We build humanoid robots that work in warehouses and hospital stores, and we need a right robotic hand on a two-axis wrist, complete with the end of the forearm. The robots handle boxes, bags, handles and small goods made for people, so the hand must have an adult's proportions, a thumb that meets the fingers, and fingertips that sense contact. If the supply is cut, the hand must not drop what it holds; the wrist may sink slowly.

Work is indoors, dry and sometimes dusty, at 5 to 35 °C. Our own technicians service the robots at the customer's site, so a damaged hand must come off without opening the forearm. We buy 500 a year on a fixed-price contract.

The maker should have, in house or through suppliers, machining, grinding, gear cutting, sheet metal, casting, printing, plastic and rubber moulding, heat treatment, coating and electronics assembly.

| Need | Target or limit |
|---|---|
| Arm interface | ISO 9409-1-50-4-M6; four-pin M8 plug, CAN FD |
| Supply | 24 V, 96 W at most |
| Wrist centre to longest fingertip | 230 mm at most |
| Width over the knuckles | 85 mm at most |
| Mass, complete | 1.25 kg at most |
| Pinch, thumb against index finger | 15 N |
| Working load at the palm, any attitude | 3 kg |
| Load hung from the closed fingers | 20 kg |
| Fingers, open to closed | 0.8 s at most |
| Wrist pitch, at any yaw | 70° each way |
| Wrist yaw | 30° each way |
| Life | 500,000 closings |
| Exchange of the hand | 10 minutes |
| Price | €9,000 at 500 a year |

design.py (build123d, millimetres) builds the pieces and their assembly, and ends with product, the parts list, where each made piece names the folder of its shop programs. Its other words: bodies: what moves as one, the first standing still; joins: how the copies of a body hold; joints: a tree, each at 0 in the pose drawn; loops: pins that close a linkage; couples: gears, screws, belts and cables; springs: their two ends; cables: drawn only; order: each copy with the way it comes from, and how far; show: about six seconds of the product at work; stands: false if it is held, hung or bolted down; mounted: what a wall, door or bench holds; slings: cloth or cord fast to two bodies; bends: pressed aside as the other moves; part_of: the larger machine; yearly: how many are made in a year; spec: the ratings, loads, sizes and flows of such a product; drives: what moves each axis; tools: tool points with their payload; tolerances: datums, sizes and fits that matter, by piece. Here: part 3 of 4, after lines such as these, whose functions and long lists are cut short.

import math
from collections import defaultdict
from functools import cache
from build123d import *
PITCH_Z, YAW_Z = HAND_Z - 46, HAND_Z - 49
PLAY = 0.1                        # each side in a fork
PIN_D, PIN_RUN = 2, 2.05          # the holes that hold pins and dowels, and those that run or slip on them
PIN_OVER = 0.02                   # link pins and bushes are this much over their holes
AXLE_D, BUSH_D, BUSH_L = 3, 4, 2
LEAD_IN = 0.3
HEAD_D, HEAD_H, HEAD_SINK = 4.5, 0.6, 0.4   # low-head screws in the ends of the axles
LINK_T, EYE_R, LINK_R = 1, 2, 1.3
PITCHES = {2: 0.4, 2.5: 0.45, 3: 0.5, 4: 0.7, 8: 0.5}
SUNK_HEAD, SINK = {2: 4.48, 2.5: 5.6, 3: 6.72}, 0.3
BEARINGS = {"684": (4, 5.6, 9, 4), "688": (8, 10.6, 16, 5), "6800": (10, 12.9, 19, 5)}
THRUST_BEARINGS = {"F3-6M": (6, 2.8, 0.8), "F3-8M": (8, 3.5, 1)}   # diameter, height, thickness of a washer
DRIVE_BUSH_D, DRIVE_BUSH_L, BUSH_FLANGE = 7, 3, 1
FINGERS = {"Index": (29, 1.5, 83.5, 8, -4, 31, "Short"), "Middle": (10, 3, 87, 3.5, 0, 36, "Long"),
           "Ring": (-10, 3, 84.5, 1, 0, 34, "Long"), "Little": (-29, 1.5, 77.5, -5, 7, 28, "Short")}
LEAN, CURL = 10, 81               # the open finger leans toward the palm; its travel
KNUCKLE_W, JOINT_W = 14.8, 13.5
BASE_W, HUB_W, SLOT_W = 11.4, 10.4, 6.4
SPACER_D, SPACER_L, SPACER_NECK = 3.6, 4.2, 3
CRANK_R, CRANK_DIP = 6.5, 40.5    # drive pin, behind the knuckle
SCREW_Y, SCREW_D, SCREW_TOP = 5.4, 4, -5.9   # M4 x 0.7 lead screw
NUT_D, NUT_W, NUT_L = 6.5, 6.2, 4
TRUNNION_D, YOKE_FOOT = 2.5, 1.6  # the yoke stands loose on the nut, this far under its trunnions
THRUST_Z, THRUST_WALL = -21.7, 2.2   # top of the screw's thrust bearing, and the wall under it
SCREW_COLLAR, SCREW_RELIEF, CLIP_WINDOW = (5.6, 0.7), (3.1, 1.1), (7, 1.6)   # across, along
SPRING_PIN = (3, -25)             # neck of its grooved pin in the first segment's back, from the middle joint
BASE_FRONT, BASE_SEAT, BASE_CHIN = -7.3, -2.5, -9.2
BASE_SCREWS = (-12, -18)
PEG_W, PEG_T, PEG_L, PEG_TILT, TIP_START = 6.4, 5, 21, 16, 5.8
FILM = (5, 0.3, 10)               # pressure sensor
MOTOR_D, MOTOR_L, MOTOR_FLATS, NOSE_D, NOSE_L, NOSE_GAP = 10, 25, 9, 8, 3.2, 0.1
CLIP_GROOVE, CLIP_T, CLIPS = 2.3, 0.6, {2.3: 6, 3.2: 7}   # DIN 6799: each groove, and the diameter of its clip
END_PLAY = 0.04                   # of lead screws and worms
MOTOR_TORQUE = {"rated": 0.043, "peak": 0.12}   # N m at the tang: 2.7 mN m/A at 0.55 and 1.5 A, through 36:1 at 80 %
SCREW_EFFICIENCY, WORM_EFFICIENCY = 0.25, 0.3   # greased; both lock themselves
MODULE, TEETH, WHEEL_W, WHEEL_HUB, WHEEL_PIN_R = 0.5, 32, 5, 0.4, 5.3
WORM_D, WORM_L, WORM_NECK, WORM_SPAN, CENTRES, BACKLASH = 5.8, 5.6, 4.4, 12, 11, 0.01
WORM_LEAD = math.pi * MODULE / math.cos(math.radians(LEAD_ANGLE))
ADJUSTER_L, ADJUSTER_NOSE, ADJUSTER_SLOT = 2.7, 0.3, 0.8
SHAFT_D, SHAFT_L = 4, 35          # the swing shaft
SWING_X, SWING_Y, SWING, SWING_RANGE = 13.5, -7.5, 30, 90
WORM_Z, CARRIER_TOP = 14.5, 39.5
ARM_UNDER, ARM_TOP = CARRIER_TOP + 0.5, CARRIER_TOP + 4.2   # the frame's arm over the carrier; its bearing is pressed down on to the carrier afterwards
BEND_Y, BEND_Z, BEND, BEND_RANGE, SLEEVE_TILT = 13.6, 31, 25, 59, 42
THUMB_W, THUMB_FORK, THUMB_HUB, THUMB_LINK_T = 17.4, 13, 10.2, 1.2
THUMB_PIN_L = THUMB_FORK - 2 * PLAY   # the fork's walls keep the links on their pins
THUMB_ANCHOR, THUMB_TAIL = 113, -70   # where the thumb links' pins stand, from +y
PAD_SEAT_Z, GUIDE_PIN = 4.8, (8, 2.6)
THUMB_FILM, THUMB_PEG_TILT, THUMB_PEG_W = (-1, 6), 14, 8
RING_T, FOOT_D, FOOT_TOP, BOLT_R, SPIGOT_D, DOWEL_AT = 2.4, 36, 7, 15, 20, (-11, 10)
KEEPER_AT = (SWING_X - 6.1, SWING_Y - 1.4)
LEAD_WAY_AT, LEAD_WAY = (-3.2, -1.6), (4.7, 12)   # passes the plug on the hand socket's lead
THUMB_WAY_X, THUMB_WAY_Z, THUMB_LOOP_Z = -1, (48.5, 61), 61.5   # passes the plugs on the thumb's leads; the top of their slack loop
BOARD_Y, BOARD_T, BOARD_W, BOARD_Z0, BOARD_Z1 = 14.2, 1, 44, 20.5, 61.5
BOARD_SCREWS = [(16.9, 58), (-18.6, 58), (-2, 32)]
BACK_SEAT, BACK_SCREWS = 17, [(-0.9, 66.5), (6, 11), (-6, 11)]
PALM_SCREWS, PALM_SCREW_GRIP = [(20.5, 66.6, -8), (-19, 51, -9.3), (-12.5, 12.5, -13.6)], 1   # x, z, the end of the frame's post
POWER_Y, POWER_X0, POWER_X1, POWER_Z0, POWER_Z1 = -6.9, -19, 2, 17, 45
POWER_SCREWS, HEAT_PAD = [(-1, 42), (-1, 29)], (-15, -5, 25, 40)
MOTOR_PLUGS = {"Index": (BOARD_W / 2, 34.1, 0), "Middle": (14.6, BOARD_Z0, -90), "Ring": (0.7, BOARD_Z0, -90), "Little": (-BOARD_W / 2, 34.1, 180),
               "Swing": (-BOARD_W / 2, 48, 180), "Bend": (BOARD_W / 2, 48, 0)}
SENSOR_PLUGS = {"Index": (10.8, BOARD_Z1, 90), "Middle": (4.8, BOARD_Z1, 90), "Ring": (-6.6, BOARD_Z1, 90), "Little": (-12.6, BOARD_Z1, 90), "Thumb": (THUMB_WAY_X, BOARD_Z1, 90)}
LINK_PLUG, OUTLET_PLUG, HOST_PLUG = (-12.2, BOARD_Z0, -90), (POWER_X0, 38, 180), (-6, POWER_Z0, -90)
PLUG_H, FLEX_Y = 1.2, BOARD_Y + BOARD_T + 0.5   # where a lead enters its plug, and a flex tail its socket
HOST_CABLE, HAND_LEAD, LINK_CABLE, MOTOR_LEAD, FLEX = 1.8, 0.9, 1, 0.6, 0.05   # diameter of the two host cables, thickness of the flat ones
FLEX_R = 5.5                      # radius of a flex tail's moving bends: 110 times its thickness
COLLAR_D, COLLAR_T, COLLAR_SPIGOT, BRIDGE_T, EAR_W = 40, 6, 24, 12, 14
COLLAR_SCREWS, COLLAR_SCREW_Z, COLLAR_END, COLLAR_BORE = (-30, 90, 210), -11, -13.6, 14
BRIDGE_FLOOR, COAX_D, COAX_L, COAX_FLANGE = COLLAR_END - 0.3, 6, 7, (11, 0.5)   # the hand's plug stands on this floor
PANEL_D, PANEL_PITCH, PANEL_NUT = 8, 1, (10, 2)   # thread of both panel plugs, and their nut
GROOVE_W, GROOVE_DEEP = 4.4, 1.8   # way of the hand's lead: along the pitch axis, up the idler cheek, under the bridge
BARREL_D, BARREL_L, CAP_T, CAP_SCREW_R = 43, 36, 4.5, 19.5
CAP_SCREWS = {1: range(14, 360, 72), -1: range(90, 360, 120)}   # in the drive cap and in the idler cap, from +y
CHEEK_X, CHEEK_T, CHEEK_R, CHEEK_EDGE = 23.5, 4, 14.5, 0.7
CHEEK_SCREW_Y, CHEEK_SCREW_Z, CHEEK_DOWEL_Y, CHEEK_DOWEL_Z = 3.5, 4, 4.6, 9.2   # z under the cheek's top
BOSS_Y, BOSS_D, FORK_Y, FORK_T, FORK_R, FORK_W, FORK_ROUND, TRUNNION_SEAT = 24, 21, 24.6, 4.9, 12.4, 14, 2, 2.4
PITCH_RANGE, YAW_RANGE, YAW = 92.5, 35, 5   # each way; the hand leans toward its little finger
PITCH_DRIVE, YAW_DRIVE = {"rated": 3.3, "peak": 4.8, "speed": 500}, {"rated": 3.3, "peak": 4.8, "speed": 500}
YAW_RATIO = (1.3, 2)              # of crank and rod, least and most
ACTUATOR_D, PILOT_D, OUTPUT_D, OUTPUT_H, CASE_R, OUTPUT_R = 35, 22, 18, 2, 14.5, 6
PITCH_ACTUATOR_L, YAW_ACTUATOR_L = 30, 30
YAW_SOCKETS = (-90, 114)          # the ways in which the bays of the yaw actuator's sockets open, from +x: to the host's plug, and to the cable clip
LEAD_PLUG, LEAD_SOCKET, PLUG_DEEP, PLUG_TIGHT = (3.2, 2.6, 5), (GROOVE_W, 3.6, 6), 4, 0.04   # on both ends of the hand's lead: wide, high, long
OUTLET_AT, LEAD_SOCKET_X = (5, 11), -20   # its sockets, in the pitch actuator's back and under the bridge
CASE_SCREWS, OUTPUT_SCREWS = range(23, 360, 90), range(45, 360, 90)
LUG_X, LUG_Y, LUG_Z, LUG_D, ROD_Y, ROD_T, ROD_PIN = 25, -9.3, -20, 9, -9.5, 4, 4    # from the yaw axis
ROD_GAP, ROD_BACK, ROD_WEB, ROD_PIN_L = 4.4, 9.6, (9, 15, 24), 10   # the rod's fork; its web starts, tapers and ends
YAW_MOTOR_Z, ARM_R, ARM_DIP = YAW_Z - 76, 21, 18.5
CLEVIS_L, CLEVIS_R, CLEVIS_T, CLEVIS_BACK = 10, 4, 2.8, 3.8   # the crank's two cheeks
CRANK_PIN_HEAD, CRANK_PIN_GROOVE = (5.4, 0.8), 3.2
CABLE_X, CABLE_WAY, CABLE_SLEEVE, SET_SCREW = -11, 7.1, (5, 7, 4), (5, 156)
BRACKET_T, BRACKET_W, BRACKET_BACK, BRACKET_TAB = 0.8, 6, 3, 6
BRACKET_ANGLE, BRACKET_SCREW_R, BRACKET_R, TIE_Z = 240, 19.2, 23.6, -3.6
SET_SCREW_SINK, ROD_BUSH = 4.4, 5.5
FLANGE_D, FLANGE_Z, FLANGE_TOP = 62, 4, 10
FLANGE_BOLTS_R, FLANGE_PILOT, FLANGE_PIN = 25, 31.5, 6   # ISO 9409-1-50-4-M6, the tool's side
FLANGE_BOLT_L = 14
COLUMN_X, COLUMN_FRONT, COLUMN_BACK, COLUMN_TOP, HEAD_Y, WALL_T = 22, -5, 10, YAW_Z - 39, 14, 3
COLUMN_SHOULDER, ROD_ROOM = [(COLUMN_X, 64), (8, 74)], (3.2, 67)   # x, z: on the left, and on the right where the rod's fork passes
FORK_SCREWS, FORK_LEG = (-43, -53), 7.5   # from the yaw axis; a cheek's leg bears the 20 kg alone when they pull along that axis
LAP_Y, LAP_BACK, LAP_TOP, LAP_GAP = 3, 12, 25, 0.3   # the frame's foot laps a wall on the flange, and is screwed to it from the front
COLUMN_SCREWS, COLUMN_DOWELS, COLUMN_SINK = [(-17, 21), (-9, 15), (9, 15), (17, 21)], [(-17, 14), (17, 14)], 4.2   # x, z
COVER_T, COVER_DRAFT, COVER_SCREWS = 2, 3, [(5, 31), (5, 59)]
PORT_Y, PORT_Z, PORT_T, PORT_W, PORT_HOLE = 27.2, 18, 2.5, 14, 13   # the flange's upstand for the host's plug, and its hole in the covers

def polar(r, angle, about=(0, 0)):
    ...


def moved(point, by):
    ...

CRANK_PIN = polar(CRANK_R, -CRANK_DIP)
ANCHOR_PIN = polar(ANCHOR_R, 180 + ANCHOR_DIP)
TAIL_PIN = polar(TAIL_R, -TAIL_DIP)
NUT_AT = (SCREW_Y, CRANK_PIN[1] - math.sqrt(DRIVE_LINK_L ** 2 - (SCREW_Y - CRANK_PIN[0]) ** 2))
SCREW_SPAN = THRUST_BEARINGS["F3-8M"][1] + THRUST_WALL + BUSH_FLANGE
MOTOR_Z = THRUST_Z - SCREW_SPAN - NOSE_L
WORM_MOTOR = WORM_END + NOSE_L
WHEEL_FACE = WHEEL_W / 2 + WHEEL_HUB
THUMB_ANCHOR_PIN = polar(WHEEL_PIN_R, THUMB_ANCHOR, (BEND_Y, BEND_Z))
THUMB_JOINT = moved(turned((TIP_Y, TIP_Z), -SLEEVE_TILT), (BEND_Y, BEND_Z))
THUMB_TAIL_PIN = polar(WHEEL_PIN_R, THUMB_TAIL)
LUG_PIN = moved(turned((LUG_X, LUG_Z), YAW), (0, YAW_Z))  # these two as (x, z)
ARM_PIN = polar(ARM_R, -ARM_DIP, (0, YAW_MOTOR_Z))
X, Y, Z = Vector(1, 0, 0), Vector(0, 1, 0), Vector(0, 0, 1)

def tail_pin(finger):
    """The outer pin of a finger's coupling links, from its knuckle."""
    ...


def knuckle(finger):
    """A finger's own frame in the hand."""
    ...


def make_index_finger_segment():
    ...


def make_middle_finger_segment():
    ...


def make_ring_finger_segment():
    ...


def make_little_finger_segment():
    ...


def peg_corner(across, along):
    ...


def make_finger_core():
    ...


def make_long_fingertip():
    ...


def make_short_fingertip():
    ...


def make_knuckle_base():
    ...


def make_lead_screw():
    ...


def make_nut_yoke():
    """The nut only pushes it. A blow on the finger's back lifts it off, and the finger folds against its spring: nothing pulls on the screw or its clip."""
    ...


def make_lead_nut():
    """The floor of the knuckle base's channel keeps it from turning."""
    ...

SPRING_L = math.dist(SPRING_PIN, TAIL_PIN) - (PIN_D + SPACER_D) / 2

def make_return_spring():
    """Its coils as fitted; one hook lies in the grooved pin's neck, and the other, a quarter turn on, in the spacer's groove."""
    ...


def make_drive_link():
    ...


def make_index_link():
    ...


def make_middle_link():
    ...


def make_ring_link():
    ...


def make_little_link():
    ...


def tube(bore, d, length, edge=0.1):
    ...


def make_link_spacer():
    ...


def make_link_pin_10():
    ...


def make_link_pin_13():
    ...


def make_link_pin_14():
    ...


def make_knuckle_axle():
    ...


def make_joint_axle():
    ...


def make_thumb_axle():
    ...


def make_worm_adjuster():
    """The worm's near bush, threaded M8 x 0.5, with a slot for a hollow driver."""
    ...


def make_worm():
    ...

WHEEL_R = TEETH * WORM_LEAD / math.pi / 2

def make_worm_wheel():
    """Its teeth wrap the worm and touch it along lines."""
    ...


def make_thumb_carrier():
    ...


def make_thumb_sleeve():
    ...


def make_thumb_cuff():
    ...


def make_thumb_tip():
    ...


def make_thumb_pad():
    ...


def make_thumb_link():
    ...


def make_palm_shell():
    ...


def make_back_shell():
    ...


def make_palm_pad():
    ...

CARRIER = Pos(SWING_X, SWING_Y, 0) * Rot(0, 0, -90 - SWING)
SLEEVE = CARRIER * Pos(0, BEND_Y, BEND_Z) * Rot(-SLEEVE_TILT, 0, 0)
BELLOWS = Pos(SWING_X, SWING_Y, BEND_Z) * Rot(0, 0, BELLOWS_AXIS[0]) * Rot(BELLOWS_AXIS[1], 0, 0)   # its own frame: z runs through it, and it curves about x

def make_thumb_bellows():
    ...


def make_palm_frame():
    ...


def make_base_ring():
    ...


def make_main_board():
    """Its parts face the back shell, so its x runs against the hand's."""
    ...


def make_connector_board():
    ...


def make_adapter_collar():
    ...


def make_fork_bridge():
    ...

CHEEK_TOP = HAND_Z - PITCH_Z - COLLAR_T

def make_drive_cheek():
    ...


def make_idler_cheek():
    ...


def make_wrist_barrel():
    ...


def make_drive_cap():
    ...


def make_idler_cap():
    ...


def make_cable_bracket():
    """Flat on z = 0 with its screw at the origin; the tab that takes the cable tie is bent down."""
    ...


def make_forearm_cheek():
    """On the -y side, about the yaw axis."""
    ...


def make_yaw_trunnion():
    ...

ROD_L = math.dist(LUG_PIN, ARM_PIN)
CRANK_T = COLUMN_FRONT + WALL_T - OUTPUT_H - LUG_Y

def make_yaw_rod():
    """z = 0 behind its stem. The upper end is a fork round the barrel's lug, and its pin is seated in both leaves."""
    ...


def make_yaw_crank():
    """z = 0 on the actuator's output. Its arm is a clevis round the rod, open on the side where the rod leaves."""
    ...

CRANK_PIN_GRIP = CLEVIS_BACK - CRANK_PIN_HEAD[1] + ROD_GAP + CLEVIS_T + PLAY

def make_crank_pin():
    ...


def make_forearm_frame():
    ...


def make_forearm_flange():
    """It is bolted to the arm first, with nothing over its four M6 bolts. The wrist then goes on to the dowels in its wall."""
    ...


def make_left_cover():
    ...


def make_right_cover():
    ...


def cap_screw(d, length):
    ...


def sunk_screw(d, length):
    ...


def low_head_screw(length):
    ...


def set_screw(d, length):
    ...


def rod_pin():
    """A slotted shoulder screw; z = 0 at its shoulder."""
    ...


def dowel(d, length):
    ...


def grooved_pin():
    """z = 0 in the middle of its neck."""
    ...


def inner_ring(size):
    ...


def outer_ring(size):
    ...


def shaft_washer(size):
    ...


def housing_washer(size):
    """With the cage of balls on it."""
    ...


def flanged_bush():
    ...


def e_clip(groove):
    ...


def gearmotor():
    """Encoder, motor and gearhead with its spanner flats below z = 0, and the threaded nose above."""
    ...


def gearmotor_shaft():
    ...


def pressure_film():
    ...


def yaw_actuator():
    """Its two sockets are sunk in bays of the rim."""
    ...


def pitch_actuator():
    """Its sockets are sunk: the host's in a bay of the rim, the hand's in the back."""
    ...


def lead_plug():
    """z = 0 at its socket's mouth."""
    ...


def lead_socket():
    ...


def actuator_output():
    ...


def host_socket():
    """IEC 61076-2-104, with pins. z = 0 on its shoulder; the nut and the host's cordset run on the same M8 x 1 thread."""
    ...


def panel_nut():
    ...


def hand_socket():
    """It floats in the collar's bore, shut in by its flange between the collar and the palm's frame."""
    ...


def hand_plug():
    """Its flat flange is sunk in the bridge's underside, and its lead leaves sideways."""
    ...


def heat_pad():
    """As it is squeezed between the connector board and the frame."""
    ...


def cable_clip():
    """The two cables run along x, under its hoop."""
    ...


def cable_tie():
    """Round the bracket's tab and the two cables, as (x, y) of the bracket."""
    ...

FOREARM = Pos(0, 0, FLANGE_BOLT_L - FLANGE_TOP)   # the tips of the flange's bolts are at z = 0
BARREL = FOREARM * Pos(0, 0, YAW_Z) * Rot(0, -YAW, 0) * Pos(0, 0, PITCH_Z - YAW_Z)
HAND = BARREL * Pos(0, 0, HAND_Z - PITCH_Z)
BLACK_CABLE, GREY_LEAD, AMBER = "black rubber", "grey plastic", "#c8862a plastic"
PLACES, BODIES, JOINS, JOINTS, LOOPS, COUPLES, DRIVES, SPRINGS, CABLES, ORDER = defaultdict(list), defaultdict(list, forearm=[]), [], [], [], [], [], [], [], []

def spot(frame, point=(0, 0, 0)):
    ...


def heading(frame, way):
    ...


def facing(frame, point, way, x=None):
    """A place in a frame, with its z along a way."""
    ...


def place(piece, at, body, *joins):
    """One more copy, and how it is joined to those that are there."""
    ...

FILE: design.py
def step(steps, names, frame=FOREARM, way=None, travel=30, **more):
    steps.append({"put": names, **({"from": heading(frame, way), "travel": travel} if way else {}), **more})


def fit(steps, piece, at, body, way=None, travel=30, *joins):
    """Places a copy, and puts it in from a way of its own frame."""
    step(steps, [name := place(piece, at, body, *joins)], at, way, travel)
    return name


def group(steps, name):
    steps.append({"group": name, "steps": []})
    return steps[-1]["steps"]


def screw(steps, piece, frame, point, way, body):
    """way points from its tip to its head."""
    return fit(steps, piece, facing(frame, point, way), body, Z, 16)


def cross_pin(steps, length, frame, at, body, host, side=1):
    return fit(steps, f"Link pin {length:.0f}", facing(frame, (-side * length / 2, *at), X * side), body, Z, 20, (host, "press"))


def bearing(steps, size, at, way, inner, outer, travel=15):
    """inner and outer: the body of each ring, and what it is pressed to."""
    names = [place(f"Bearing {size} {ring}", at, body, *joins) for ring, (body, *joins) in (("inner", inner), ("outer", outer))]
    step(steps, names, at, way, travel)
    return names


def thrust_bearing(steps, size, at, way, turning, fixed, travel=15):
    step(steps, [place(f"Thrust bearing {size} {washer}", at, body) for washer, body in (("turning", turning), ("fixed", fixed))], at, way, travel)


def bushes(steps, piece, length, frame, at, width, body, *hosts):
    for side in (1, -1):
        fit(steps, piece, facing(frame, (side * (width / 2 - length), *at), X * side), body, Z, 10, *((host, "press") for host in hosts))


def joint_axle(steps, piece, width, frame, at, body, fork):
    half = width / 2 - HEAD_SINK
    fit(steps, piece, facing(frame, (-half, *at), X), body, Z, 20, (fork, "press"))
    for side in (1, -1):
        screw(steps, "Low head screw, thread lock", frame, (side * half, *at), X * side, body)


def link_between(frame, x, start, end):
    """The place of a flat link from one pin (y, z) to another, with its lower face at x."""
    return facing(frame, (x, *start), X, Vector(0, end[0] - start[0], end[1] - start[1]))


def hinge(name, on, moves, frame, point, axis, span=None):
    JOINTS.append({"name": name, "type": "hinge", "on": on, "moves": moves, "at": spot(frame, point), "axis": heading(frame, axis), **({"range": span} if span else {})})


def loop(first, second, frame, point, axis):
    LOOPS.append({"between": [first, second], "at": spot(frame, point), "axis": heading(frame, axis)})


def fit_gearmotor(steps, at, on, turning, travel=30):
    names = [place("Gearmotor", at, on), place("Gearmotor shaft", at, turning)]
    step(steps, names, at, -Z, travel)
    return names


def hand_drive(joint, motor, gain, speed):
    """gain: the torque at the joint for each N m at the tang."""
    DRIVES.append({"joint": joint, "by": motor, **{word: round(gain * torque, 1) for word, torque in MOTOR_TORQUE.items()}, "speed": speed})

def build_finger(steps, finger):
    """A finger with its drive: gearmotor, lead screw, nut, yoke, two drive links, first segment, two crossed links, outer segment, return spring."""
    base, (*_, length, size), f = HAND * knuckle(finger), FINGERS[finger], finger.lower()
    first = base * Rot(LEAN, 0, 0)
    outer, shaft = first * Pos(0, 0, length), base * Pos(0, SCREW_Y, THRUST_Z)
    segment, tip, links, push, nut, spindle = (f"{f} {part}" for part in ("segment", "tip", "links", "drive links", "nut", "screw"))
    module = group(steps, f"{f} finger")
    housing = fit(module, "Knuckle base", base, "palm")
    bushes(module, "Finger bush", BUSH_L, base, (0, 0), BASE_W, "palm", housing)
    fit(module, "Flanged bush", shaft * Pos(0, 0, -SCREW_SPAN), "palm", -Z, 12, (housing, "press"))
    thrust_bearing(module, "F3-8M", shaft * Pos(0, 0, -THRUST_BEARINGS["F3-8M"][1]), Z, spindle, "palm", 32)

    sub = group(module, f"{f} screw, nut and links")
    lead_screw = fit(sub, "Lead screw", shaft, spindle)
    lead_nut = fit(sub, "Lead nut", base * Pos(0, SCREW_Y, NUT_AT[1] - YOKE_FOOT), nut, Z, 16)
    fit(sub, "Nut yoke", base * Pos(0, *NUT_AT), nut, Z, 16)
    for side in (1, -1):
        fit(sub, "Drive link", link_between(base, side * (NUT_W / 2 + 0.05 + LINK_T / 2) - LINK_T / 2, NUT_AT, CRANK_PIN), push, Z * side, 8)
    step(module, [f"@{f} screw, nut and links"], base, Z, 38)
    fit(module, "E-clip", facing(shaft, (0, 0, -SCREW_SPAN - END_PLAY - CLIP_T), Z, -Y), spindle, -X, 10, (lead_screw, "snap"))
    motor = fit_gearmotor(module, base * Pos(0, SCREW_Y, MOTOR_Z), "palm", spindle)

    both = group(module, f"{f} segments")
    fork = fit(both, f"{finger} finger segment", first, segment)
    fit(both, "Grooved pin 2x6", facing(outer, (0, *SPRING_PIN), Y), segment, Z, 10, (fork, "press"))
    spring = facing(outer, (0, *SPRING_PIN), Vector(0, *TAIL_PIN) - Vector(0, *SPRING_PIN)) * Pos(0, 0, PIN_D / 2)
    SPRINGS.append({"copy": fit(both, "Return spring", spring, segment, Z, 35), "from": [segment, spot(spring)], "to": [tip, spot(spring, (0, 0, SPRING_L))]})
    sub = group(both, f"{f} outer segment")
    core = fit(sub, "Finger core", outer, tip)
    bushes(sub, "Finger bush", BUSH_L, outer, (0, 0), HUB_W, tip, core)
    peg = outer * Pos(0, *peg_corner(-PEG_T / 2, 0)) * Rot(PEG_TILT, 0, 0)
    fit(sub, "Pressure sensor", peg * Pos(0, 0, PEG_L - FILM[2] - 1.5), tip, -Y, 10, (core, "glue"))
    step(sub, [place(f"{size} fingertip", outer, tip, (core, "glue"))], peg, Z, 30)
    for side in (1, -1):
        fit(sub, f"{finger} link", link_between(base, side * (SPACER_L / 2 + 0.04 + LINK_T / 2) - LINK_T / 2, ANCHOR_PIN, tail_pin(finger)), links, -X, 15)
    step(sub, [place("Link spacer", facing(base, (-SPACER_L / 2, *tail_pin(finger)), X), links)], first, Y, 15)
    cross_pin(sub, 10, outer, TAIL_PIN, tip, core)
    step(both, [f"@{f} outer segment"], path=[heading(first, way) for way in ((0, 2.6, 11), Z * 40)])
    joint_axle(both, "Joint axle", JOINT_W, outer, (0, 0), segment, fork)
    step(module, [f"@{f} segments"], first, Z, 25)
    joint_axle(module, "Knuckle axle", KNUCKLE_W, base, (0, 0), segment, fork)
    # A pointed 1.9 mm slave pin lines up links and spacer, and the link pin pushes it out ahead of itself.
    step(module, [place("Link spacer", facing(base, (-SPACER_L / 2, *ANCHOR_PIN), X), links)], base, -Y, 15)
    cross_pin(module, 10, base, ANCHOR_PIN, "palm", housing)
    cross_pin(module, 14, base, CRANK_PIN, segment, fork)
    step(steps, [f"@{f} finger"], base, Y, 40)
    for z in BASE_SCREWS:
        screw(steps, "Cap screw M2x6, thread lock", base, (0, BASE_SEAT - 2, z), -Y, "palm")

    hinge(f"{f} knuckle", "palm", segment, base, (0, 0, 0), X, [0, CURL])
    hinge(f"{f} middle joint", segment, tip, outer, (0, 0, 0), X)
    hinge(f"{f} links", "palm", links, base, (0, *ANCHOR_PIN), X)
    loop(links, tip, outer, (0, *TAIL_PIN), X)
    JOINTS.append({"name": f"{f} nut", "type": "slide", "on": "palm", "moves": nut, "at": spot(base, (0, *NUT_AT)), "axis": heading(base, Z)})
    hinge(f"{f} drive links", nut, push, base, (0, *NUT_AT), X)
    loop(push, segment, base, (0, *CRANK_PIN), X)
    hinge(f"{f} screw", "palm", spindle, shaft, (0, 0, 0), Z)
    COUPLES.append({"follows": f"{f} screw", "drive": f"{f} nut", "ratio": -360 / PITCHES[SCREW_D], "between": [lead_screw, lead_nut]})
    hand_drive(f"{f} knuckle", motor, 2 * math.pi * SCREW_EFFICIENCY / PITCHES[SCREW_D] * 2 * CRANK_R * math.sin(math.radians(CURL / 2)) / math.radians(CURL), 125)   # mean over the stroke


def worm_place(frame, wheel):
    """frame has z along the worm, away from its motor, and x toward the wheel; the worm is turned until its groove takes a tooth."""
    centre = (wheel.inverse() * frame).position
    lag = (math.degrees(math.atan2(centre.Y, centre.X)) + 180 / TEETH) % (360 / TEETH) - 180 / TEETH
    sense = (frame.inverse() * wheel * Pos(*polar(WHEEL_R, math.degrees(math.atan2(centre.Y, centre.X)) - lag), 0)).position.Z
    return frame * Rot(0, 0, -360 * sense / WORM_LEAD)


def build_worm(steps, name, at, on, housing, travel):
    """A worm between two thrust bearings, and its gearmotor. The far bush stands on a shoulder. The adjuster is run in, with thread lock,
    until the worm has no end play, and backed off 30 degrees."""
    fit(steps, "Drive bush", at * Pos(0, 0, WORM_SPAN / 2), on, -Z, travel, (housing, "press"))
    sub = group(steps, f"{name} and bearings")
    worm = fit(sub, "Worm", at, name)
    for side in (1, -1):
        thrust_bearing(sub, "F3-6M", facing(at, (0, 0, side * WORM_SPAN / 2), Z * -side), -Z, name, on)
    step(steps, [f"@{name} and bearings"], at, -Z, travel)
    fit(steps, "Worm adjuster", at * Pos(0, 0, -WORM_SPAN / 2), on, -Z, travel)
    hinge(name, on, name, at, (0, 0, 0), Z)
    return worm, fit_gearmotor(steps, at * Pos(0, 0, -WORM_MOTOR), on, name, travel)


def build_thumb(steps, frame):
    """The swing drive in the palm, and on it the carrier and the sleeve with the bending drive."""
    carrier, sleeve, bend = HAND * CARRIER, HAND * SLEEVE, (BEND_Y, BEND_Z)
    swing_at = carrier * Pos(0, 0, WORM_Z) * Rot(0, 0, -90)
    bend_at = facing(carrier, (0, *bend), X, Vector(0, *polar(1, THUMB_ANCHOR)))
    seat = WORM_Z - WHEEL_FACE - BEARINGS["684"][3]
    hinge("thumb swing", "palm", "thumb carrier", carrier, (0, 0, BEND_Z), -Z, [-SWING, SWING_RANGE - SWING])
    hinge("thumb bend", "thumb carrier", "thumb sleeve", sleeve, (0, 0, 0), X, [-BEND, BEND_RANGE - BEND])
    bearing(steps, "684", carrier * Pos(0, 0, seat), Z, ("thumb carrier",), ("palm", (frame, "press")), 80)
    swing_worm, swing_motor = build_worm(steps, "swing worm", worm_place(facing(HAND, (SWING_X, SWING_Y + CENTRES, WORM_Z), X, -Y), swing_at), "palm", frame, 45)

    thumb = group(steps, "thumb")
    body = fit(thumb, "Thumb carrier", carrier, "thumb carrier")
    pin = fit(thumb, "Link pin 10", carrier * Pos(0, -WHEEL_PIN_R, WORM_Z - WHEEL_W / 2), "thumb carrier", -Z, 10, (body, "press"))
    swing_wheel = fit(thumb, "Worm wheel", swing_at, "thumb carrier", -Z, 10, (pin, "press"))
    step(thumb, [bend_wheel := place("Worm wheel", bend_at, "thumb carrier")], carrier, Y, 25)
    bushes(thumb, "Thumb bush", 6, carrier, bend, THUMB_FORK - 2 * PLAY, "thumb carrier", body, bend_wheel)
    JOINS.append([cross_pin(thumb, THUMB_PIN_L, carrier, THUMB_ANCHOR_PIN, "thumb carrier", body), bend_wheel, "press"])
    for side in (1, -1):
        fit(thumb, "Thumb link", link_between(carrier, side * (THUMB_HUB / 2 + PLAY + THUMB_LINK_T / 2) - THUMB_LINK_T / 2, THUMB_ANCHOR_PIN, moved(THUMB_JOINT, THUMB_TAIL_PIN)), "thumb links", Z * side, 8)
    sub = group(thumb, "sleeve and drive")
    fit(sub, "Thumb sleeve", sleeve, "thumb sleeve")
    bend_worm, bend_motor = build_worm(sub, "bend worm", worm_place(facing(sleeve, (0, CENTRES, 0), -Z, -Y), bend_at), "thumb sleeve", "Thumb sleeve-1", 65)
    step(thumb, ["@sleeve and drive"], path=[heading(sleeve, way) for way in (Y * 5.5, Z * 10, Y * 40)])
    joint_axle(thumb, "Thumb axle", THUMB_W, sleeve, (0, 0), "thumb sleeve", "Thumb sleeve-1")
    step(steps, ["@thumb"], path=[heading(HAND, way) for way in ((0, -2, (ARM_UNDER - CARRIER_TOP) / 2), Y * -40)])
    bearing(steps, "684", carrier * Pos(0, 0, CARRIER_TOP), Z, ("thumb carrier",), ("palm", (frame, "press")), 50)
    fit(steps, "Swing shaft", carrier * Pos(0, 0, seat + 0.5), "thumb carrier", Z, 80)
    screw(steps, "Set screw M3x3, thread lock", carrier, (SHAFT_D / 2 + 3, 0, BEND_Z), X, "thumb carrier")
    screw(steps, "Low head screw, thread lock", HAND, (*KEEPER_AT, ARM_TOP), Z, "palm")
    for joint, worm, wheel, motor, speed in (("swing", swing_worm, swing_wheel, swing_motor, 150), ("bend", bend_worm, bend_wheel, bend_motor, 145)):
        COUPLES.append({"follows": f"{joint} worm", "drive": f"thumb {joint}", "ratio": -TEETH, "between": [worm, wheel]})
        hand_drive(f"thumb {joint}", motor, TEETH * WORM_EFFICIENCY, speed)


THUMB_TIP = HAND * CARRIER * Pos(0, *THUMB_JOINT)


def build_thumb_tip(steps):
    """While sleeve and palm are still open, so that the sensor's tail is laid in and plugged."""
    sub = group(steps, "thumb tip and sensor")
    tip = fit(sub, "Thumb tip", THUMB_TIP, "thumb tip")
    bushes(sub, "Thumb bush", 6, THUMB_TIP, (0, 0), THUMB_FORK - 2 * PLAY, "thumb tip", tip)
    fit(sub, "Pressure sensor", THUMB_TIP * Pos(0, *THUMB_FILM) * Rot(-THUMB_PEG_TILT, 0, 0), "thumb tip", -Y, 10, (tip, "glue"))
    cross_pin(sub, THUMB_PIN_L, THUMB_TIP, GUIDE_PIN, "thumb tip", tip)
    step(steps, ["@thumb tip and sensor"], HAND * SLEEVE, Z, 25)
    joint_axle(steps, "Thumb axle", THUMB_W, THUMB_TIP, (0, 0), "thumb sleeve", "Thumb sleeve-1")
    cross_pin(steps, THUMB_PIN_L, THUMB_TIP, THUMB_TAIL_PIN, "thumb tip", tip, -1)
    hinge("thumb tip joint", "thumb sleeve", "thumb tip", THUMB_TIP, (0, 0, 0), X)
    hinge("thumb links", "thumb carrier", "thumb links", HAND * CARRIER, (0, *THUMB_ANCHOR_PIN), X)
    loop("thumb links", "thumb tip", THUMB_TIP, (0, *THUMB_TAIL_PIN), X)


def build_hand(steps):
    frame = fit(steps, "Palm frame", HAND, "palm")
    build_thumb(steps, frame)
    build_thumb_tip(steps)
    for finger in FINGERS:
        build_finger(steps, finger)
    fit(steps, "Dowel 2x8", HAND * Pos(*DOWEL_AT, -2), "palm", -Z, 12, (frame, "press"))
    fit(steps, "Base ring", HAND, "palm", -Z, 12)
    sub = group(steps, "collar and socket")
    fit(sub, "Adapter collar", HAND, "palm")
    fit(sub, "Hand socket", HAND, "palm", Z, 15)
    step(steps, ["@collar and socket"], HAND, -Z, 12)
    for angle in range(0, 360, 90):
        screw(steps, "Cap screw M3x10, thread lock", HAND, (*polar(BOLT_R, angle), 3 - COLLAR_T), -Z, "palm")
    fit(steps, "Heat pad", HAND, "palm", -Y, 20, (frame, "glue"))
    fit(steps, "Connector board", facing(HAND, (0, POWER_Y, 0), -Y, X), "palm", Z, 40)
    for x, z in POWER_SCREWS:
        screw(steps, "Low head screw, thread lock", HAND, (x, POWER_Y - BOARD_T, z), -Y, "palm")
    fit(steps, "Main board", facing(HAND, (0, BOARD_Y, 0), Y, -X), "palm", Z, 20)
    for x, z in BOARD_SCREWS:
        screw(steps, "Low head screw, thread lock", HAND, (x, BOARD_Y + BOARD_T, z), Y, "palm")
    shell = fit(steps, "Palm shell", HAND, "palm", -Y, 70)
    for x, z, seat in PALM_SCREWS:
        screw(steps, "Low head screw, thread lock", HAND, (x, seat - PALM_SCREW_GRIP, z), -Y, "palm")
    fit(steps, "Back shell", HAND, "palm", Y, 30)
    for x, z in BACK_SCREWS:
        screw(steps, "Cap screw M2x6, thread lock", HAND, (x, BACK_SEAT + 1.5, z), Y, "palm")
    fit(steps, "Palm pad", HAND, "palm", -Y, 70, (shell, "glue"))   # transfer tape, which peels off to free the shell's screws
    over_the_tip = heading(HAND * SLEEVE, Z * 60)
    step(steps, [place("Thumb cuff", HAND * SLEEVE, "thumb sleeve", ("Thumb sleeve-1", "glue"))], path=[over_the_tip])
    step(steps, [place("Thumb bellows", HAND * BELLOWS, "palm", (shell, "snap"), ("Back shell-1", "snap"), ("Thumb cuff-1", "snap"))],
         path=[heading(HAND * CARRIER, (0, *polar(6, 40))), over_the_tip])   # its lip is tucked in with a spatula, and comes out again to free the shells
    fit(steps, "Thumb pad", THUMB_TIP, "thumb tip", -Y, 12, ("Thumb tip-1", "glue"))


def fit_actuator(steps, piece, at, output, on, turning, way):
    names = [place(piece, at, on), place(f"{piece} output", output, turning)]
    step(steps, names, at, way, 40)
    return names


def build_barrel(steps):
    """The barrel with the pitch actuator in it."""
    end, face = BARREL_L / 2 + CAP_T, facing(BARREL, (BARREL_L / 2, 0, 0), X, Y)
    barrel = fit(steps, "Wrist barrel", BARREL, "barrel")
    for side in (1, -1):
        bearing(steps, "688", facing(BARREL, (0, side * (BOSS_Y - BEARINGS["688"][3]), YAW_Z - PITCH_Z), Y * side), Z, ("forearm",), ("barrel", (barrel, "press")))
    fit(steps, "Cable sleeve", INLET * Pos(0, 0, BARREL_D / 2 - CABLE_SLEEVE[2] + 0.1), "barrel", Z, 10, (barrel, "glue"))
    sub = group(steps, "drive cap and actuator")
    lug = fit(sub, "Drive cap", BARREL, "barrel")
    fit(sub, "Rod bush", facing(BARREL, (LUG_X, LUG_Y, LUG_Z + YAW_Z - PITCH_Z), Y), "barrel", Z, 30, (lug, "press"))
    motor = fit_actuator(sub, "Wrist actuator", face, face, "barrel", "palm", -Z)
    for angle in CASE_SCREWS:
        screw(sub, "Countersunk screw M2.5x8, thread lock", BARREL, (end, *polar(CASE_R, angle)), X, "barrel")
    step(steps, ["@drive cap and actuator"], BARREL, X, 40)
    # The hand's lead is plugged in and its loose turn laid while the barrel is open. Its other plug goes through the bearing as the cap comes on.
    fit(steps, "Lead plug", OUTLET, "barrel", -Z, 15, (motor[0], "press"))
    sub = group(steps, "idler cap and bearing")
    cap = fit(sub, "Idler cap", BARREL, "barrel")
    bearing(sub, "6800", facing(BARREL, (BEARINGS["6800"][3] - end, 0, 0), -X), Z, ("palm",), ("barrel", (cap, "press")))
    step(steps, ["@idler cap and bearing"], BARREL, -X, 12)
    for side, angles in CAP_SCREWS.items():
        for angle in angles:
            screw(steps, "Cap screw M2x6, stainless, thread lock" if side > 0 else "Cap screw M2x6, thread lock", BARREL, (side * (end - 2.2), *polar(CAP_SCREW_R, angle)), X * side, "barrel")
    screw(steps, "Set screw M3x3, thread lock", BARREL, (SET_SCREW[0], *polar(ACTUATOR_D / 2 + 3, SET_SCREW[1])), (0, *polar(1, SET_SCREW[1])), "barrel")
    bracket = fit(steps, "Cable bracket", BRACKET, "barrel", Z, 12)
    screw(steps, "Low head screw, thread lock", BRACKET, (0, 0, BRACKET_T), Z, "barrel")
    step(steps, [place("Cable tie", BRACKET * Pos(0, 0, TIE_Z), "barrel", (bracket, "tie"))], in_place="tied")
    # With the wrist yawed the bridge meets the forearm's cheeks sooner, and the controller narrows the pitch, to 80 each way at full yaw
    hinge("wrist pitch", "barrel", "palm", BARREL, (0, 0, 0), X, [-PITCH_RANGE, PITCH_RANGE])
    DRIVES.append({"joint": "wrist pitch", "by": motor, **PITCH_DRIVE})


INLET = BARREL * Pos(CABLE_X, 0, 0) * Rot(BRACKET_ANGLE - 90, 0, 0)
OUTLET = facing(BARREL, (BARREL_L / 2 - PITCH_ACTUATOR_L, *OUTLET_AT), X, Y)
BRIDGE_SOCKET = facing(HAND, (LEAD_SOCKET_X, 0, COLLAR_END - LEAD_SOCKET[1] / 2), X, Y)
BRACKET = facing(BARREL, (-BARREL_L / 2 - CAP_T, *polar(BRACKET_SCREW_R, BRACKET_ANGLE)), -X, Vector(0, *polar(1, BRACKET_ANGLE)))


def clip_place():
    """On the middle of the column's left shoulder."""
    (x0, z0), (x1, z1) = COLUMN_SHOULDER
    return facing(FOREARM, (-(x0 + x1) / 2, (COLUMN_FRONT + COLUMN_BACK) / 2, (z0 + z1) / 2), (z0 - z1, 0, x0 - x1), -Y)


def build_forearm_cheek(steps, side):
    at = FOREARM * Pos(0, 0, YAW_Z) * Rot(0, 0, 90 + 90 * side)
    sub = group(steps, name := "front cheek" if side < 0 else "rear cheek")
    fit(sub, "Forearm cheek", at, "forearm")
    fit(sub, "Yaw trunnion", facing(at, (0, -FORK_Y - TRUNNION_SEAT, 0), Y), "forearm", Z, 12)
    screw(sub, "Countersunk screw M2x6, thread lock", at, (0, SINK - FORK_Y - FORK_T, 0), -Y, "forearm")
    step(steps, ["@" + name], at, -Y, 15)
    for z in FORK_SCREWS:
        screw(steps, "Countersunk screw M3x14, thread lock", at, (0, -HEAD_Y - FORK_LEG, z), -Y, "forearm")


def build_flange(steps):
    flange = fit(steps, "Forearm flange", FOREARM, "forearm")
    fit(steps, "Dowel 6x10", FOREARM * Pos(0, -FLANGE_BOLTS_R, 0), "forearm", Z, 12, (flange, "press"))
    port = facing(FOREARM, (0, PORT_Y, PORT_Z), Y, -X)
    fit(steps, "Host socket", port, "forearm", -Z, 40)
    fit(steps, "Panel nut, thread lock", port * Pos(0, 0, PORT_T), "forearm", Z, 15)
    for x, z in COLUMN_DOWELS:
        fit(steps, "Dowel 4x10", facing(FOREARM, (x, LAP_Y + 6, z), -Y), "forearm", Z, 12, (flange, "press"))
    for angle in range(45, 360, 90):
        screw(steps, "Cap screw M6x14, thread lock", FOREARM, (*polar(FLANGE_BOLTS_R, angle), FLANGE_TOP), Z, "forearm")


def build_wrist(steps):
    frame = fit(steps, "Forearm frame", FOREARM, "forearm")
    fit(steps, "Cable clip", clip_place(), "forearm", Z, 12, (frame, "glue"))
    face = facing(FOREARM, (0, COLUMN_FRONT + WALL_T, YAW_MOTOR_Z), -Y, X)
    output = face * Rot(0, 0, -ARM_DIP)
    motor = fit_actuator(steps, "Yaw actuator", face, output, "forearm", "yaw crank", -Z)
    for angle in CASE_SCREWS:
        screw(steps, "Countersunk screw M2.5x8, thread lock", face, (*polar(CASE_R, angle), WALL_T), Z, "forearm")
    rod_at = facing(FOREARM, (LUG_PIN[0], ROD_Y, LUG_PIN[1]), -Y, Vector(ARM_PIN[0] - LUG_PIN[0], 0, ARM_PIN[1] - LUG_PIN[1]))
    sub = group(steps, "rod and crank")
    rod = fit(sub, "Yaw rod", rod_at, "yaw rod")
    fit(sub, "Rod bush", rod_at * Pos(ROD_L, 0, 0), "yaw rod", Z, 8, (rod, "press"))
    crank = fit(sub, "Yaw crank", output * Pos(0, 0, OUTPUT_H), "yaw crank", -Y, 20)
    seat = output * Pos(ARM_R, 0, OUTPUT_H + CRANK_T - CLEVIS_BACK + CRANK_PIN_HEAD[1])
    pin = fit(sub, "Crank pin", seat, "yaw crank", -Z, 16, (crank, "press"))
    fit(sub, "Crank pin clip", seat * Pos(0, 0, CRANK_PIN_GRIP + 0.02), "yaw crank", -X, 10, (pin, "snap"))
    step(steps, ["@rod and crank"], FOREARM, -Y, 25)
    for angle in OUTPUT_SCREWS:
        screw(steps, "Cap screw M2.5x6, thread lock", output, (*polar(OUTPUT_R, angle), OUTPUT_H + CRANK_T - 2.7), Z, "yaw crank")
    for side in (1, -1):
        fit(steps, "Dowel 2x8", facing(FOREARM, (0, side * (HEAD_Y - 4), YAW_Z + sum(FORK_SCREWS) / 2), Y * side), "forearm", Z, 12, (frame, "press"))
    hinge("wrist yaw", "forearm", "barrel", FOREARM, (0, 0, YAW_Z), Y, [YAW - YAW_RANGE, YAW + YAW_RANGE])
    build_barrel(group(steps, "barrel"))
    step(steps, ["@barrel"], FOREARM, Z, 30)
    for side in (1, -1):
        build_forearm_cheek(steps, side)
    fit(steps, "Rod pin, thread lock", rod_at * Pos(0, 0, ROD_T + PLAY - ROD_PIN_L), "yaw rod", Z, 16)
    hinge("yaw crank", "forearm", "yaw crank", face, (0, 0, 0), Z)
    hinge("yaw rod", "yaw crank", "yaw rod", rod_at, (ROD_L, 0, ROD_T / 2), Z)
    loop("yaw rod", "barrel", rod_at, (0, 0, -ROD_GAP / 2), Z)
    DRIVES.append({"joint": "wrist yaw", "by": motor, **{word: value / YAW_RATIO[1] if word == "speed" else value * YAW_RATIO[0] for word, value in YAW_DRIVE.items()}})

    fit(steps, "Drive cheek", BARREL, "palm", X, 15)
    for angle in OUTPUT_SCREWS:
        screw(steps, "Cap screw M2.5x8, thread lock", BARREL, (CHEEK_X + CHEEK_T - 2.7, *polar(OUTPUT_R, angle)), X, "palm")
    sub = group(steps, "bridge and dowels")
    bridge = fit(sub, "Fork bridge", HAND, "palm")
    for side in (1, -1):
        fit(sub, "Dowel 2x6", facing(BARREL, (side * (CHEEK_X - 4), side * CHEEK_DOWEL_Y, CHEEK_TOP - CHEEK_DOWEL_Z), X * side), "palm", Z, 8, (bridge, "press"))
    fit(sub, "Dowel 2x6", HAND * Pos(*DOWEL_AT, -COLLAR_T - 4), "palm", Z, 8, (bridge, "press"))
    fit(sub, "Hand plug", HAND, "palm", -Z, 15)
    fit(sub, "Panel nut, thread lock", HAND * Pos(0, 0, BRIDGE_FLOOR), "palm", Z, 15)
    inlet = fit(sub, "Lead socket", BRIDGE_SOCKET, "palm", -Y, 15, (bridge, "glue"))   # on the hand plug's short tail
    step(steps, ["@bridge and dowels"], BARREL, -X, 50)
    fit(steps, "Lead plug", BRIDGE_SOCKET, "palm", -Z, 15, (inlet, "press"))   # at the bridge's open end; the idler cheek then covers lead and plug
    fit(steps, "Idler cheek", BARREL * Rot(0, 0, 180), "palm", X, 15)
    for side in (1, -1):
        for y in (CHEEK_SCREW_Y, -CHEEK_SCREW_Y):
            screw(steps, "Countersunk screw M3x10, stainless, thread lock", BARREL, (side * (CHEEK_X + CHEEK_T), y, CHEEK_TOP - CHEEK_SCREW_Z), X * side, "palm")


def cable(d, finish, *legs, least=1):
    """A cable along legs (body, frame, corners...), bent at each corner to four diameters' radius, or the least radius, where there is room."""
    bodies, corners = zip(*((body, Vector(spot(frame, corner))) for body, frame, *corners in legs for corner in corners))
    runs = [after - before for before, after in zip(corners, corners[1:])]
    ways = [run.normalized() for run in runs]
    turns = [0, *((b - a).length / (b + a).length for a, b in zip(ways, ways[1:])), 0]   # tangent of half of each bend
    through = [(bodies[0], corners[0], ways[0])]
    for k in range(1, len(runs)):
        r = min(max(4 * d, least), *(0.95 * runs[i].length / (turns[i] + turns[i + 1] + 1e-9) for i in (k - 1, k)))
        a, b, reach = ways[k - 1], ways[k], r * turns[k]
        middle = (bodies[k], corners[k] + (b - a) * (math.hypot(r, reach) - r) / ((b - a).length + 1e-9), (a + b).normalized())
        through += [(bodies[k], corners[k] - a * reach, a), *[middle] * (turns[k] > 0.3), (bodies[k], corners[k] + b * reach, b)] if turns[k] > 0.02 else [middle]
    through.append((bodies[-1], corners[-1], ways[-1]))
    CABLES.append({"d": d, "finish": finish, "through": [[body, spot(Pos(point)), heading(FOREARM, way)] for body, point, way in through]})


def into(plug, lead=2.2, y=BOARD_Y + BOARD_T + PLUG_H):
    """The last corner of a lead, in front of its plug, and its end."""
    x, z, angle = plug
    return "palm", HAND, *((x + polar(out, angle)[0], y, z + polar(out, angle)[1]) for out in (lead, -1))


def lay_host_cables():
    """Supply and bus side by side: from the socket to the yaw actuator, and in a loop on to the pitch actuator. Their contacts pass the sleeve before the plugs' housings go on."""
    tab = BRACKET_R - BRACKET_SCREW_R + 1
    for side in (1, -1):
        beside = FOREARM * Pos(side, 0, 0)
        leaving = FOREARM * Pos(0, 25.5, YAW_MOTOR_Z) * Rot(0, 90 - YAW_SOCKETS[1], 0) * Pos(side, 0, 0)
        cable(HOST_CABLE, BLACK_CABLE, ("forearm", beside, (0, 25, PORT_Z + 4), (0, 25, YAW_MOTOR_Z - 8)))
        cable(HOST_CABLE, BLACK_CABLE, ("forearm", leaving, (0, 0, 8), (0, 0, 23)),
              ("forearm", clip_place() * Pos(0, side, 0.8 + HOST_CABLE / 2), (-9, 0, 0), (10, 0, 0)), ("forearm", beside, (-12.8, -12, 85)),
              ("forearm", FOREARM * Pos(0, 0, side), (-15, -22.5, 95), (-37, -25.6, 96.5)),
              ("barrel", BRACKET * Pos(0, side, 0), (tab, 0, 13), (tab, 0, TIE_Z)),
              ("barrel", INLET * Pos(0, -side, 0), (1, 0, BRACKET_R + 1), (1, 0, 8)))


def lay_wrist_lead():
    """Four flat cores from plug to plug, bedded in silicone in the cheek's groove, and on to the hand. A loose turn in the barrel takes the pitch."""
    behind, cheek, under = BARREL_L / 2 - PITCH_ACTUATOR_L - 2, 0.7 - CHEEK_X - GROOVE_DEEP, BRIDGE_FLOOR - HAND_LEAD / 2
    cable(HAND_LEAD, BLACK_CABLE, ("barrel", OUTLET, (0, 0, 0.5), (0, 0, -3.4)), ("barrel", BARREL, (behind, 15, 1), (behind, 8, -12), (behind, -9, -11), (behind, -11, 6)),
          ("palm", BARREL, (behind, 0, 8), (behind, 0, -1.5), (cheek, 0, -1.5)), ("palm", BRIDGE_SOCKET, (0, 0, cheek - LEAD_SOCKET_X), (0, 0, 0)))
    cable(HAND_LEAD, BLACK_CABLE, ("palm", HAND, (LEAD_SOCKET_X + LEAD_SOCKET[2] - 0.5, 0, under), (0.5 - PANEL_D / 2, 0, under)))
    cable(HAND_LEAD, BLACK_CABLE, ("palm", HAND, (*LEAD_WAY_AT, RING_T - 0.5), (*LEAD_WAY_AT, 10.9)), into(HOST_PLUG, 3.4, POWER_Y - BOARD_T - PLUG_H))

def lay_hand_leads():
    x, z, _ = OUTLET_PLUG
    front = POWER_Y - BOARD_T - PLUG_H
    cable(LINK_CABLE, GREY_LEAD, ("palm", HAND, (x + 1, front, z), (x - 3.3, front, z), (-19, 3, 31), (-17.5, 9.7, 24), (LINK_PLUG[0], 9.7, BOARD_Z0 - 3.4)), into(LINK_PLUG, 3.4))
    ways = {"Index": [(24.2, 16.4, 26.5)], **{finger: [(MOTOR_PLUGS[finger][0], 12, 18.3)] for finger in ("Middle", "Ring")}, "Little": [(-23.6, 13.6, 20), (-24.2, 16.4, 27)]}
    flex_ways = {"Index": [(22, 14.5, 68.3)], "Middle": [(8, 15.5, 69)], "Ring": [(-9.5, 15.5, 67)], "Little": [(-23.5, 15.8, 61.8)]}
    for finger, (*_, length, _) in FINGERS.items():
        base, f = HAND * knuckle(finger), finger.lower()
        first = base * Rot(LEAN, 0, 0)
        bow = [(0, -1.9, length), (0, 0.3, 15.5), (0, -8.2, 5.5), (0, 4, 0)]   # the middle joint gives back most of what the knuckle takes, and this one bow holds the rest
        cable(MOTOR_LEAD, GREY_LEAD, ("palm", base * Pos(0, SCREW_Y + 2, MOTOR_Z - MOTOR_L), (0, 0, 0.3), (0, 0, -2.2)), ("palm", HAND, *ways[finger]), into(MOTOR_PLUGS[finger]))
        cable(FLEX, AMBER, (f"{f} tip", first * Pos(0, 0, length), *((0, *peg_corner(-PEG_T / 2 - FILM[1] / 2, along)) for along in (PEG_L - FILM[2] - 1.3, -1.5))),
              (f"{f} segment", first, *bow), ("palm", base, (0, 9.4, -8.2), (0, 9.4, -16.5)), ("palm", HAND, *flex_ways[finger]), into(SENSOR_PLUGS[finger], 3, FLEX_Y), least=FLEX_R)
    cable(MOTOR_LEAD, GREY_LEAD, ("palm", HAND, (-21.5, 8.2, WORM_Z), (-21.5, 12, WORM_Z), (-25.5, 13.2, 24), (-26, 15, 38)), into(MOTOR_PLUGS["Swing"]))

    def down_the_thumb(x, y):
        """Up the swing axis, where it twists, and over in a loop before the frame's plate, which rolls to give the 17 mm that bend and tip take. It is taped down at the plate's slot."""
        return [("thumb sleeve", HAND * SLEEVE, (x, 3.6, 13)), ("thumb carrier", HAND * CARRIER, (x, 0, 47), (x, 0, THUMB_LOOP_Z)),
                ("palm", HAND, (THUMB_WAY_X + x / 2, y, THUMB_LOOP_Z), (THUMB_WAY_X + x / 2, y, way))]
    way, under, (edge, level, _) = THUMB_WAY_Z[0] + 1.5, BOARD_Y - 1.6, MOTOR_PLUGS["Bend"]
    cable(MOTOR_LEAD, GREY_LEAD, ("thumb sleeve", HAND * SLEEVE, (2, 6.8, 35.4), (2, 4.8, 33)), *down_the_thumb(2, SWING_Y - 1.7),
          ("palm", HAND, (THUMB_WAY_X - 0.6, 2.9, way + 0.8), (15.3, 2.6, level), (15.3, under, level), (edge + 2.2, under, level)), into(MOTOR_PLUGS["Bend"]), least=FLEX_R)
    # The first bend is made once, and is bonded to the pad's underside.
    cable(FLEX, AMBER, ("thumb tip", THUMB_TIP, (0, -1.1, 6.3), (0, -1.5, PAD_SEAT_Z - 0.3)), ("thumb sleeve", HAND * SLEEVE, (0, 5.7, 42.3), (0, 5.65, 34)), *down_the_thumb(0, SWING_Y),
          ("palm", HAND, (THUMB_WAY_X, under, way), (THUMB_WAY_X, under, BOARD_Z1 + 1.8)), into(SENSOR_PLUGS["Thumb"], 1.8, FLEX_Y), least=FLEX_R)


def build():
    build_flange(ORDER)
    build_wrist(group(ORDER, "wrist"))
    step(ORDER, ["@wrist"], path=[heading(FOREARM, way) for way in (Y * -5, Z * 30)])
    for x, z in COLUMN_SCREWS:
        screw(ORDER, "Cap screw M4x12, thread lock", FOREARM, (x, COLUMN_FRONT + COLUMN_SINK, z), -Y, "forearm")
    for side, name in ((-1, "Left cover"), (1, "Right cover")):
        fit(ORDER, name, FOREARM, "forearm", X * side, 45)
        for y, z in COVER_SCREWS:
            screw(ORDER, "Cap screw M3x6, nylon patch", FOREARM, (side * (COLUMN_X + COVER_T), y, z), X * side, "forearm")
    build_hand(group(ORDER, "hand"))
    step(ORDER, ["@hand"], HAND, Z, 20)   # the socket slides on to the plug as the collar goes home
    for angle in COLLAR_SCREWS:
        screw(ORDER, "Countersunk screw M3x12, thread lock", HAND, (*polar(COLLAR_D / 2 - SINK, angle), COLLAR_SCREW_Z), (*polar(1, angle), 0), "palm")
    lay_host_cables()
    lay_wrist_lead()
    lay_hand_leads()


build()


def copies(piece, shape):
    return [at * shape for at in PLACES[piece]]


if __name__ == "__main__":
    assembly = Compound(children=[
        *copies("Forearm flange", make_forearm_flange()),  # Forearm flange
        *copies("Forearm frame", make_forearm_frame()),  # Forearm frame
        *copies("Left cover", make_left_cover()),  # Left cover
        *copies("Right cover", make_right_cover()),  # Right cover
        *copies("Forearm cheek", make_forearm_cheek()),  # Forearm cheek
        *copies("Yaw trunnion", make_yaw_trunnion()),  # Yaw trunnion
        *copies("Yaw crank", make_yaw_crank()),  # Yaw crank
        *copies("Crank pin", make_crank_pin()),  # Crank pin
        *copies("Yaw rod", make_yaw_rod()),  # Yaw rod
        *copies("Wrist barrel", make_wrist_barrel()),  # Wrist barrel
        *copies("Drive cap", make_drive_cap()),  # Drive cap
        *copies("Idler cap", make_idler_cap()),  # Idler cap
        *copies("Cable bracket", make_cable_bracket()),  # Cable bracket
        *copies("Drive cheek", make_drive_cheek()),  # Drive cheek
        *copies("Idler cheek", make_idler_cheek()),  # Idler cheek
        *copies("Fork bridge", make_fork_bridge()),  # Fork bridge
        *copies("Adapter collar", make_adapter_collar()),  # Adapter collar
        *copies("Base ring", make_base_ring()),  # Base ring
        *copies("Palm frame", make_palm_frame()),  # Palm frame
        *copies("Palm shell", make_palm_shell()),  # Palm shell
        *copies("Back shell", make_back_shell()),  # Back shell
        *copies("Palm pad", make_palm_pad()),  # Palm pad
        *copies("Main board", make_main_board()),  # Main board
        *copies("Connector board", make_connector_board()),  # Connector board
        *copies("Knuckle base", make_knuckle_base()),  # Knuckle base
        *copies("Lead screw", make_lead_screw()),  # Lead screw
        *copies("Lead nut", make_lead_nut()),  # Lead nut
        *copies("Nut yoke", make_nut_yoke()),  # Nut yoke
        *copies("Return spring", make_return_spring()),  # Return spring
        *copies("Drive link", make_drive_link()),  # Drive link
        *copies("Index finger segment", make_index_finger_segment()),  # Index finger segment
        *copies("Middle finger segment", make_middle_finger_segment()),  # Middle finger segment
        *copies("Ring finger segment", make_ring_finger_segment()),  # Ring finger segment
        *copies("Little finger segment", make_little_finger_segment()),  # Little finger segment
        *copies("Index link", make_index_link()),  # Index link
        *copies("Middle link", make_middle_link()),  # Middle link
        *copies("Ring link", make_ring_link()),  # Ring link
        *copies("Little link", make_little_link()),  # Little link
        *copies("Link spacer", make_link_spacer()),  # Link spacer
        *copies("Link pin 10", make_link_pin_10()),  # Link pin 10
        *copies("Link pin 13", make_link_pin_13()),  # Link pin 13
        *copies("Link pin 14", make_link_pin_14()),  # Link pin 14
        *copies("Knuckle axle", make_knuckle_axle()),  # Knuckle axle
        *copies("Joint axle", make_joint_axle()),  # Joint axle
        *copies("Finger core", make_finger_core()),  # Finger core
        *copies("Long fingertip", make_long_fingertip()),  # Long fingertip
        *copies("Short fingertip", make_short_fingertip()),  # Short fingertip
        *copies("Worm", make_worm()),  # Worm
        *copies("Worm wheel", make_worm_wheel()),  # Worm wheel
        *copies("Worm adjuster", make_worm_adjuster()),  # Worm adjuster
        *copies("Thumb carrier", make_thumb_carrier()),  # Thumb carrier
        *copies("Thumb sleeve", make_thumb_sleeve()),  # Thumb sleeve
        *copies("Thumb link", make_thumb_link()),  # Thumb link
        *copies("Thumb axle", make_thumb_axle()),  # Thumb axle
        *copies("Thumb tip", make_thumb_tip()),  # Thumb tip
        *copies("Thumb pad", make_thumb_pad()),  # Thumb pad
        *copies("Thumb cuff", make_thumb_cuff()),  # Thumb cuff
        *copies("Thumb bellows", make_thumb_bellows()),  # Thumb bellows
        *copies("Gearmotor", gearmotor()),  # Gearmotor
        *copies("Gearmotor shaft", gearmotor_shaft()),  # Gearmotor shaft
        *copies("Yaw actuator", yaw_actuator()),  # Yaw actuator
        *copies("Yaw actuator output", actuator_output()),  # Yaw actuator output
        *copies("Wrist actuator", pitch_actuator()),  # Wrist actuator
        *copies("Wrist actuator output", actuator_output()),  # Wrist actuator output
        *copies("Pressure sensor", pressure_film()),  # Pressure sensor
        *copies("Host socket", host_socket()),  # Host socket
        *copies("Hand socket", hand_socket()),  # Hand socket
        *copies("Hand plug", hand_plug()),  # Hand plug
        *copies("Lead socket", lead_socket()),  # Lead socket
        *copies("Lead plug", lead_plug()),  # Lead plug
        *copies("Panel nut, thread lock", panel_nut()),  # Panel nut, thread lock
        *copies("Heat pad", heat_pad()),  # Heat pad
        *copies("Cable sleeve", tube(*CABLE_SLEEVE)),  # Cable sleeve
        *copies("Cable clip", cable_clip()),  # Cable clip
        *copies("Cable tie", cable_tie()),  # Cable tie
        *copies("Thrust bearing F3-6M turning", shaft_washer("F3-6M")),  # Thrust bearing F3-6M turning
        *copies("Thrust bearing F3-6M fixed", housing_washer("F3-6M")),  # Thrust bearing F3-6M fixed
        *copies("Thrust bearing F3-8M turning", shaft_washer("F3-8M")),  # Thrust bearing F3-8M turning
        *copies("Thrust bearing F3-8M fixed", housing_washer("F3-8M")),  # Thrust bearing F3-8M fixed
        *copies("Bearing 684 inner", inner_ring("684")),  # Bearing 684 inner
        *copies("Bearing 684 outer", outer_ring("684")),  # Bearing 684 outer
        *copies("Bearing 688 inner", inner_ring("688")),  # Bearing 688 inner
        *copies("Bearing 688 outer", outer_ring("688")),  # Bearing 688 outer
        *copies("Bearing 6800 inner", inner_ring("6800")),  # Bearing 6800 inner
        *copies("Bearing 6800 outer", outer_ring("6800")),  # Bearing 6800 outer
        *copies("Drive bush", tube(AXLE_D, DRIVE_BUSH_D + PIN_OVER, DRIVE_BUSH_L, LEAD_IN)),  # Drive bush
        *copies("Flanged bush", flanged_bush()),  # Flanged bush
        *copies("Finger bush", tube(AXLE_D, BUSH_D + PIN_OVER, BUSH_L)),  # Finger bush
        *copies("Thumb bush", tube(AXLE_D, BUSH_D + PIN_OVER, 6)),  # Thumb bush
        *copies("Rod bush", tube(ROD_PIN + 0.03, ROD_BUSH + PIN_OVER, ROD_T, LEAD_IN)),  # Rod bush
        *copies("Swing shaft", dowel(SHAFT_D, SHAFT_L)),  # Swing shaft
        *copies("E-clip", e_clip(CLIP_GROOVE)),  # E-clip
        *copies("Crank pin clip", e_clip(CRANK_PIN_GROOVE)),  # Crank pin clip
        *copies("Grooved pin 2x6", grooved_pin()),  # Grooved pin 2x6
        *copies("Dowel 2x6", dowel(PIN_D, 6)),  # Dowel 2x6
        *copies("Dowel 2x8", dowel(PIN_D, 8)),  # Dowel 2x8
        *copies("Dowel 4x10", dowel(ROD_PIN, 10)),  # Dowel 4x10
        *copies("Dowel 6x10", dowel(FLANGE_PIN, 10)),  # Dowel 6x10
        *copies("Rod pin, thread lock", rod_pin()),  # Rod pin, thread lock
        *copies("Low head screw, thread lock", low_head_screw(4)),  # Low head screw, thread lock
        *copies("Set screw M3x3, thread lock", set_screw(3, 3)),  # Set screw M3x3, thread lock
        *copies("Cap screw M3x6, nylon patch", cap_screw(3, 6)),  # Cap screw M3x6, nylon patch
        *copies("Cap screw M2x6, thread lock", cap_screw(2, 6)),  # Cap screw M2x6, thread lock
        *copies("Cap screw M2.5x6, thread lock", cap_screw(2.5, 6)),  # Cap screw M2.5x6, thread lock
        *copies("Cap screw M2.5x8, thread lock", cap_screw(2.5, 8)),  # Cap screw M2.5x8, thread lock
        *copies("Cap screw M3x10, thread lock", cap_screw(3, 10)),  # Cap screw M3x10, thread lock
        *copies("Cap screw M4x12, thread lock", cap_screw(4, 12)),  # Cap screw M4x12, thread lock
        *copies("Cap screw M6x14, thread lock", cap_screw(6, FLANGE_BOLT_L)),  # Cap screw M6x14, thread lock
        *copies("Cap screw M2x6, stainless, thread lock", cap_screw(2, 6)),  # Cap screw M2x6, stainless, thread lock
        *copies("Countersunk screw M2x6, thread lock", sunk_screw(2, 6)),  # Countersunk screw M2x6, thread lock
        *copies("Countersunk screw M2.5x8, thread lock", sunk_screw(2.5, 8)),  # Countersunk screw M2.5x8, thread lock
        *copies("Countersunk screw M3x14, thread lock", sunk_screw(3, 14)),  # Countersunk screw M3x14, thread lock
        *copies("Countersunk screw M3x10, stainless, thread lock", sunk_screw(3, 10)),  # Countersunk screw M3x10, stainless, thread lock
        *copies("Countersunk screw M3x12, thread lock", sunk_screw(3, 12)),  # Countersunk screw M3x12, thread lock
    ])

GREY, BLACK, RUBBER = "#5f5c5b anodised aluminium", "#202022 anodised aluminium", "black rubber"
AL7075, AL6061, HARD = "aluminium 7075-T6", "aluminium 6061-T6", "stainless steel 420"


def tapped(d, start, end, male=False, pitch=None):
    return {"male": male, "d": d, "pitch": pitch or PITCHES[d], "from": list(start), "to": list(end)}


def made(material, finish, *names, **more):
    return {name: {"folder": name.lower().replace(" ", "_"), "material": material, "finish": finish, **more} for name in names}


def bought(name, *pieces, **more):
    return {piece: {"bought": name, **more} for piece in pieces}


def bought_actuator(piece, length, drive, grams, sockets):
    name = (f"servo actuator {ACTUATOR_D} x {length}, brushless 24 V, 100:1 strain wave gear size 8, {drive['rated']} N m rated, {drive['peak']} N m peak, "
            f"absolute encoder, CAN FD driver that shorts the windings when off, {sockets}")
    return {**bought(name, piece, finish="black paint", grams=grams, threads=[tapped(2.5, (*polar(CASE_R, a), 0), (*polar(CASE_R, a), -6)) for a in CASE_SCREWS]),
            **bought(name, f"{piece} output", finish="steel", grams=15, threads=[tapped(2.5, (*polar(OUTPUT_R, a), OUTPUT_H), (*polar(OUTPUT_R, a), OUTPUT_H - 5)) for a in OUTPUT_SCREWS])}


GEARMOTOR = "slotted brushless motor 10 mm, 12 V, 42000 rpm, 2.6 ohm, 1.5 A peak, with 36:1 planetary gearbox, 0.12 N m peak, magnetic SSI encoder"
PIECES = {
    **made(AL7075, GREY, *(f"{finger} finger segment" for finger in FINGERS)),
    **made(AL7075, GREY, "Knuckle base", "Finger core", "Thumb carrier", "Thumb sleeve", "Thumb tip", "Palm frame"),
    **made(AL6061, GREY, "Palm shell", "Back shell"),
    **made("rubber NBR", RUBBER, "Long fingertip", "Short fingertip", "Thumb pad", "Thumb cuff", "Palm pad", "Thumb bellows"),
    **made("stainless spring steel 301", "blackened steel", "Drive link", "Thumb link", *(f"{finger} link" for finger in FINGERS)),
    **made("stainless steel 303", "stainless steel", "Yaw trunnion"),
    **made(HARD, "stainless steel", "Knuckle axle", "Joint axle", "Thumb axle", "Worm", "Link pin 10", "Link pin 13", "Link pin 14", "Crank pin"),
    **made(HARD, "stainless steel", "Lead screw", threads=[tapped(SCREW_D, (0, 0, SCREW_COLLAR[1] + SCREW_RELIEF[1]), (0, 0, SCREW_TOP - THRUST_Z), True)]),
    **made("phosphor bronze", "bronze", "Lead nut", threads=[tapped(SCREW_D, (0, 0, -NUT_L), (0, 0, 0))]),
    **made("phosphor bronze", "bronze", "Worm adjuster", threads=[tapped(NOSE_D, (0, 0, -ADJUSTER_L), (0, 0, -ADJUSTER_NOSE), True)]),
    **made("phosphor bronze", "bronze", "Link spacer", "Worm wheel", "Nut yoke"),
